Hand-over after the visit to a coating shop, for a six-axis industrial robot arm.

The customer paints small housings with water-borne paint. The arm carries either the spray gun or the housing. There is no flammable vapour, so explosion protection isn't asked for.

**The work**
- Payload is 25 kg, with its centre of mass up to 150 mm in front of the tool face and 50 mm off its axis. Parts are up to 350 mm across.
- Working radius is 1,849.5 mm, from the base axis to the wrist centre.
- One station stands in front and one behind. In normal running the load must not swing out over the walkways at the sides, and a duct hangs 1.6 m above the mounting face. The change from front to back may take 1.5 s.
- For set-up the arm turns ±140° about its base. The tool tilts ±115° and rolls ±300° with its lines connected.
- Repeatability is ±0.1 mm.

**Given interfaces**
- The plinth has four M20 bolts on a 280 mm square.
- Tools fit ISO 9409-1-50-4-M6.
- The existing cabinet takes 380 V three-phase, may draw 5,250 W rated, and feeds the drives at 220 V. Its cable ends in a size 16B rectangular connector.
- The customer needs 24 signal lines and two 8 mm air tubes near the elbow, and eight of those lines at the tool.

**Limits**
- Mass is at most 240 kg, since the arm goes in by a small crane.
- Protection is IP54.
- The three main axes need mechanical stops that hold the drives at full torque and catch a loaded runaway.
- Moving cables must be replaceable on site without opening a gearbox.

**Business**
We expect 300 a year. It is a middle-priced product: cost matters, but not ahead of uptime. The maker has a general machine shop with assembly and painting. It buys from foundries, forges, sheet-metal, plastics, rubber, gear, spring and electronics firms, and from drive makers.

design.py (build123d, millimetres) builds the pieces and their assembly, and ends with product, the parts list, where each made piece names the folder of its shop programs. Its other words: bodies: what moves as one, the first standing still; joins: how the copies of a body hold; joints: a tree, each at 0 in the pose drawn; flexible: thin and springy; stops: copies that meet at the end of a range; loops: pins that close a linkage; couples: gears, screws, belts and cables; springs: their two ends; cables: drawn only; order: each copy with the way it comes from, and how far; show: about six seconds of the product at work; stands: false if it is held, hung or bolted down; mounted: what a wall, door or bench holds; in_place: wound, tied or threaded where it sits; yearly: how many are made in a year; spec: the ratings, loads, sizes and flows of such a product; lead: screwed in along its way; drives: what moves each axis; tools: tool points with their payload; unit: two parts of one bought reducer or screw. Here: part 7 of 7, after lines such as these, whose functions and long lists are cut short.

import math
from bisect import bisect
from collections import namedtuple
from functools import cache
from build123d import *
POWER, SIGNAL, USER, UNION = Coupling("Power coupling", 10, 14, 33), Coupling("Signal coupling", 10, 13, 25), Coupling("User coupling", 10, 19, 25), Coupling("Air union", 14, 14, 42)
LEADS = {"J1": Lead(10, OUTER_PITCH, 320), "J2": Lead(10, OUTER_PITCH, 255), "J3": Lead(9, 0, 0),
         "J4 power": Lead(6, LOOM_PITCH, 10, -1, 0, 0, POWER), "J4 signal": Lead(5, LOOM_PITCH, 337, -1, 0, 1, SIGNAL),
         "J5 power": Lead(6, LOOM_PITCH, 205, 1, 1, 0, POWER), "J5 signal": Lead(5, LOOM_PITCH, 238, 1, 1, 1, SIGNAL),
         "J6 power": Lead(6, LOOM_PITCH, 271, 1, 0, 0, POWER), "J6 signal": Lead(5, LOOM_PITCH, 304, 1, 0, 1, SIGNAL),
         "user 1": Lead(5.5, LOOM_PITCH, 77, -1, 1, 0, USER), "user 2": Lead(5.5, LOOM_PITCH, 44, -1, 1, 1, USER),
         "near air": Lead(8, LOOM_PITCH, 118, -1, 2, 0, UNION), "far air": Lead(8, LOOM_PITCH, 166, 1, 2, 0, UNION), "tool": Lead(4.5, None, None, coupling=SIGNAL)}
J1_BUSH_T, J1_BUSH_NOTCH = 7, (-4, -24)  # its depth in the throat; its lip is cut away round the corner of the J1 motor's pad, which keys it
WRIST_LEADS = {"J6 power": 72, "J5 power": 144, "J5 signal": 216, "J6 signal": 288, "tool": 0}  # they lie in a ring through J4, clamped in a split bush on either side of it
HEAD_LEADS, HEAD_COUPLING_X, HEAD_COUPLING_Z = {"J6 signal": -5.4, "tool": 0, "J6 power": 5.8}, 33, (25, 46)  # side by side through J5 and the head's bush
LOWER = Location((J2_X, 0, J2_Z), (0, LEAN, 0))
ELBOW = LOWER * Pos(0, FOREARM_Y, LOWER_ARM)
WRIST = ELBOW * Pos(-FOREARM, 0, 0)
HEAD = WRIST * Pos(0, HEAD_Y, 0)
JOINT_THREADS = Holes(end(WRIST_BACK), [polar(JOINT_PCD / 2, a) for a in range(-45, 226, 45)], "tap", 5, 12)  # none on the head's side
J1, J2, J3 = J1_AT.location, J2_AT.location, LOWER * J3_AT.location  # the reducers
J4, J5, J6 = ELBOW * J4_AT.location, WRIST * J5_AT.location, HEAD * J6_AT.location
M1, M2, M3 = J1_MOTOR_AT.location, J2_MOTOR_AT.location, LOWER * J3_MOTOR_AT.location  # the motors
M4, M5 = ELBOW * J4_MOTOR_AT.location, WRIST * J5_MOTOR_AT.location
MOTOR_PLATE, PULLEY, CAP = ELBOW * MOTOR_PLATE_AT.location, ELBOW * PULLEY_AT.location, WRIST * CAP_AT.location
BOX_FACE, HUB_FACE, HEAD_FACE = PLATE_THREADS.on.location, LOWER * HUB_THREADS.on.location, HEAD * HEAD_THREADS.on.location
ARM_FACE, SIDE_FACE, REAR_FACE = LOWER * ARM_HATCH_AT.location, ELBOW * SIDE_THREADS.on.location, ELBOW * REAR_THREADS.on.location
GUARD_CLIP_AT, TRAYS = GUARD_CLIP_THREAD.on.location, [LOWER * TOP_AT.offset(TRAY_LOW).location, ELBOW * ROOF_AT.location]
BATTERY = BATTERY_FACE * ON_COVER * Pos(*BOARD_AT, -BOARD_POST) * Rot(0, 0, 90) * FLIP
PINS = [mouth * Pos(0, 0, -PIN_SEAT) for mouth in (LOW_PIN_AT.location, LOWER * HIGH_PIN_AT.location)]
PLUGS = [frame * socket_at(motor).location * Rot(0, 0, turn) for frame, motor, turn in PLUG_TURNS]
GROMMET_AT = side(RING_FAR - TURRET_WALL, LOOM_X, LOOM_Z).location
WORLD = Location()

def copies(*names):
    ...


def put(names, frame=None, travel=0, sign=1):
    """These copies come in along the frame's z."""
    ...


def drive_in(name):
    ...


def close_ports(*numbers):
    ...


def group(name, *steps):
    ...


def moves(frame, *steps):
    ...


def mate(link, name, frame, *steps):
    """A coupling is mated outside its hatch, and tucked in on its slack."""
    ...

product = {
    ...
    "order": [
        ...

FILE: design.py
        # The flange goes on before the slip ring, so the liner's end is in view. Its lead is drawn out through the sleeve, plugged to the slip ring, and pushed back
        group("J6 drive", put("@J6 rotor"), put("@J6 stator", HEAD, 100), put("J6 bearing outer ring, J6 bearing inner ring", HEAD, 50), put("J6 brake, J6 brake hub", HEAD, 45),
              put("J6 earth lug", HEAD, 40), drive_in("J6 earth screw"), put("J6 encoder plate", HEAD, 30), drive_in("Brake screw"), put("J6 encoder, J6 encoder hub", HEAD, 20), put("Circlip", HEAD, 10),
              put("@flange", J6, 135), drive_in("Flange screw"), put("Drive sleeve", HEAD, 30), put("Tool plug", HEAD, 30), put("Slip ring, Slip ring rotor", HEAD, 15), drive_in("Encoder screw")),
        group("cap", put("Wrist cover"), put("Wrist O-ring", CAP, 8, -1)),
        group("wrist", put("Wrist housing"), put("Wrist dowel", M5, 10), put("J5 seal", J5, 100), put("@J5 drive", J5, 100), drive_in("J5 case screw"), put("@J5 motor", M5, 60),
              drive_in("J5 motor screw"), *close_ports(7, 8), put("Clamp post-1, Clamp post-2", M5, 15), put("Clamp post-3, Clamp post-4", M5, 15),
              put("Clamp plate", M5, 10), drive_in("Clamp screw"), put("Clamp bush-2", M5, 15), *[mate("forearm", name, WRIST, (0, 0, 40)) for name in ("J5 power", "J5 signal")],
              put("@head", J5, 30), put("J5 washer ring", J5, 95), drive_in("J5 output screw"), put("Head bush", J5, 105),
              mate("head", "tool", HEAD, (0, 0, -20), (0, 70, 0)), *[mate("head", name, HEAD, (-2 * HEAD_LEADS[name], 0, -10), (0, 70, 0)) for name in ("J6 power", "J6 signal")],
              put("@J6 drive", J6, 130), drive_in("J6 case screw"),
              put("Head gasket", HEAD_FACE, 10), put("Head cover", HEAD_FACE, 10), drive_in("Head cover screw"), put("@cap", CAP, 25), drive_in("Wrist cover screw")),
        put("@wrist", J4, 200),
        *[{"put": [name], "path": moves(WRIST, (25, 0, 0), (0, -v / 2, u / 2))} for name, (u, v) in zip(copies("Wrist screw"), JOINT_THREADS.spots)],

        put("Turret grommet", GROMMET_AT, 25), put("Lead seal", M3, 60), put("Motor plug-1", PLUGS[0], 15), put("Motor plug-2", PLUGS[1], 15), put("Motor plug-3", PLUGS[2], 15),
        # The harness is clamped through the open hatches, and the covers go on after it
        {"put": ["J1 bush-1"], "path": moves(WORLD, (0, 0, J1_BUSH_T + 0.5), (-40, 0, 0), (-85, 0, 35), (0, -150, 0))},  # through the tower's window, with J1 at its zero
        put("Base floor", WORLD, 20, -1), drive_in("Floor screw, thread lock"),  # the loop is laid from below, on the open stand
        put("Hub post", HUB_FACE, 15), put("Hub clip-1", HUB_FACE, 85), drive_in("Hub post screw"),
        put("Loop post", SIDE_FACE, 15), put("Loop clip", SIDE_FACE, 185), drive_in("Loop post screw"),
        *[mate("elbow", name, ELBOW, (60, 0, 0), (0, 0, -15), (70, 0, 0)) for name in WRIST_LEADS], *[mate("elbow", name, ELBOW, (0, 8, 0), (0, 0, -60), (0, 60, 0)) for name in ("J4 signal", "J4 power")],
        *[mate("lower arm", name, LOWER, *[(-lead.way * 20, 0, 0)] * (lead.coupling == UNION), (0, 80, 0))
          for name, lead in sorted([item for item in LEADS.items() if item[1].way], key=lambda item: (item[1].layer, -item[1].lane))],
        put("Arm gasket", ARM_FACE, 25), put("Arm cover", ARM_FACE, 25), drive_in("Arm cover screw"),
        group("connector plate", put("Connector plate"), put("Air seal-1, Air seal-2, User seal-1, Inlet gasket", BOX_FACE, 10),
              put("Air fitting-1, Air fitting-2, User socket-1", BOX_FACE, 25), put("Inlet", BOX_FACE, 30), drive_in("Inlet screw")),
        put("Connector gasket", BOX_FACE, 10), put("@connector plate", BOX_FACE, 30), drive_in("Connector plate screw"),
        group("battery", put("Battery cover"), put("Board post-1, Board post-2, Board post-3, Board post-4", BOX_FACE, 20), put("Battery board", BATTERY, 15), drive_in("Board screw")),
        put("Battery gasket", BOX_FACE, 10), put("@battery", BOX_FACE, 40), drive_in("Battery cover screw"),
        group("hub cover", put("Hub cover"), put("Hub seal, Hub plug", HUB_FACE, 15)),
        put("Hub gasket", HUB_FACE, 30), put("@hub cover", HUB_FACE, 35), drive_in("Hub cover screw"),
        put("Loom guard", J2, 20), drive_in("Guard screw"), put("Hub clip-2", GUARD_CLIP_AT, 15), drive_in("Guard clip screw"),
        put("Elbow side gasket", SIDE_FACE, 10), put("Elbow side cover", SIDE_FACE, 10), drive_in("Side cover screw"),
        group("rear cover", put("Elbow rear cover"), put("User seal-2, Air seal-3, Air seal-4", REAR_FACE, 10), put("User socket-2, Air fitting-3, Air fitting-4", REAR_FACE, 25)),
        put("Elbow rear gasket", REAR_FACE, 10), put("@rear cover", REAR_FACE, 25), drive_in("Rear cover screw"),

        put("Spring pin-2", PINS[1], 60), drive_in("High pin screw"),
        put("Hose bracket", M3, 20), drive_in("Bracket screw"), put("Eye bolt", WORLD, 35),
        *close_ports(1, 2, 4, 6),
    ],
    "show": [
        {"move": {"J1": -50, "J2": -55, "J3": -10, "J5": 65}, "seconds": 1.3},
        {"move": {"J1": 50, "J4": 30, "J6": 100}, "seconds": 1.3},
        {"move": {"J2": -40, "J3": -35, "J5": 75}, "seconds": 0.6},
        {"move": {"J1": -50, "J4": -30, "J6": -100}, "seconds": 1.3},
        {"move": {"J1": 0, "J2": -30, "J3": -175, "J4": 0, "J5": 140, "J6": 180}, "seconds": 1.6},
        {"move": {"J2": 0, "J3": 0, "J5": 0, "J6": 0}, "seconds": 1.6},
    ],
    "stands": False,
    "mounted": ["Base-1"],
    "spec": {"grams": 210000, "volts": 220, "watts": 5250, "ip": 54, "mates": [["Tool flange-1", "PCD 50"], ["Base-1", "holes 280"]]},  # watts: the rated draw; the motors are never all at full power
}
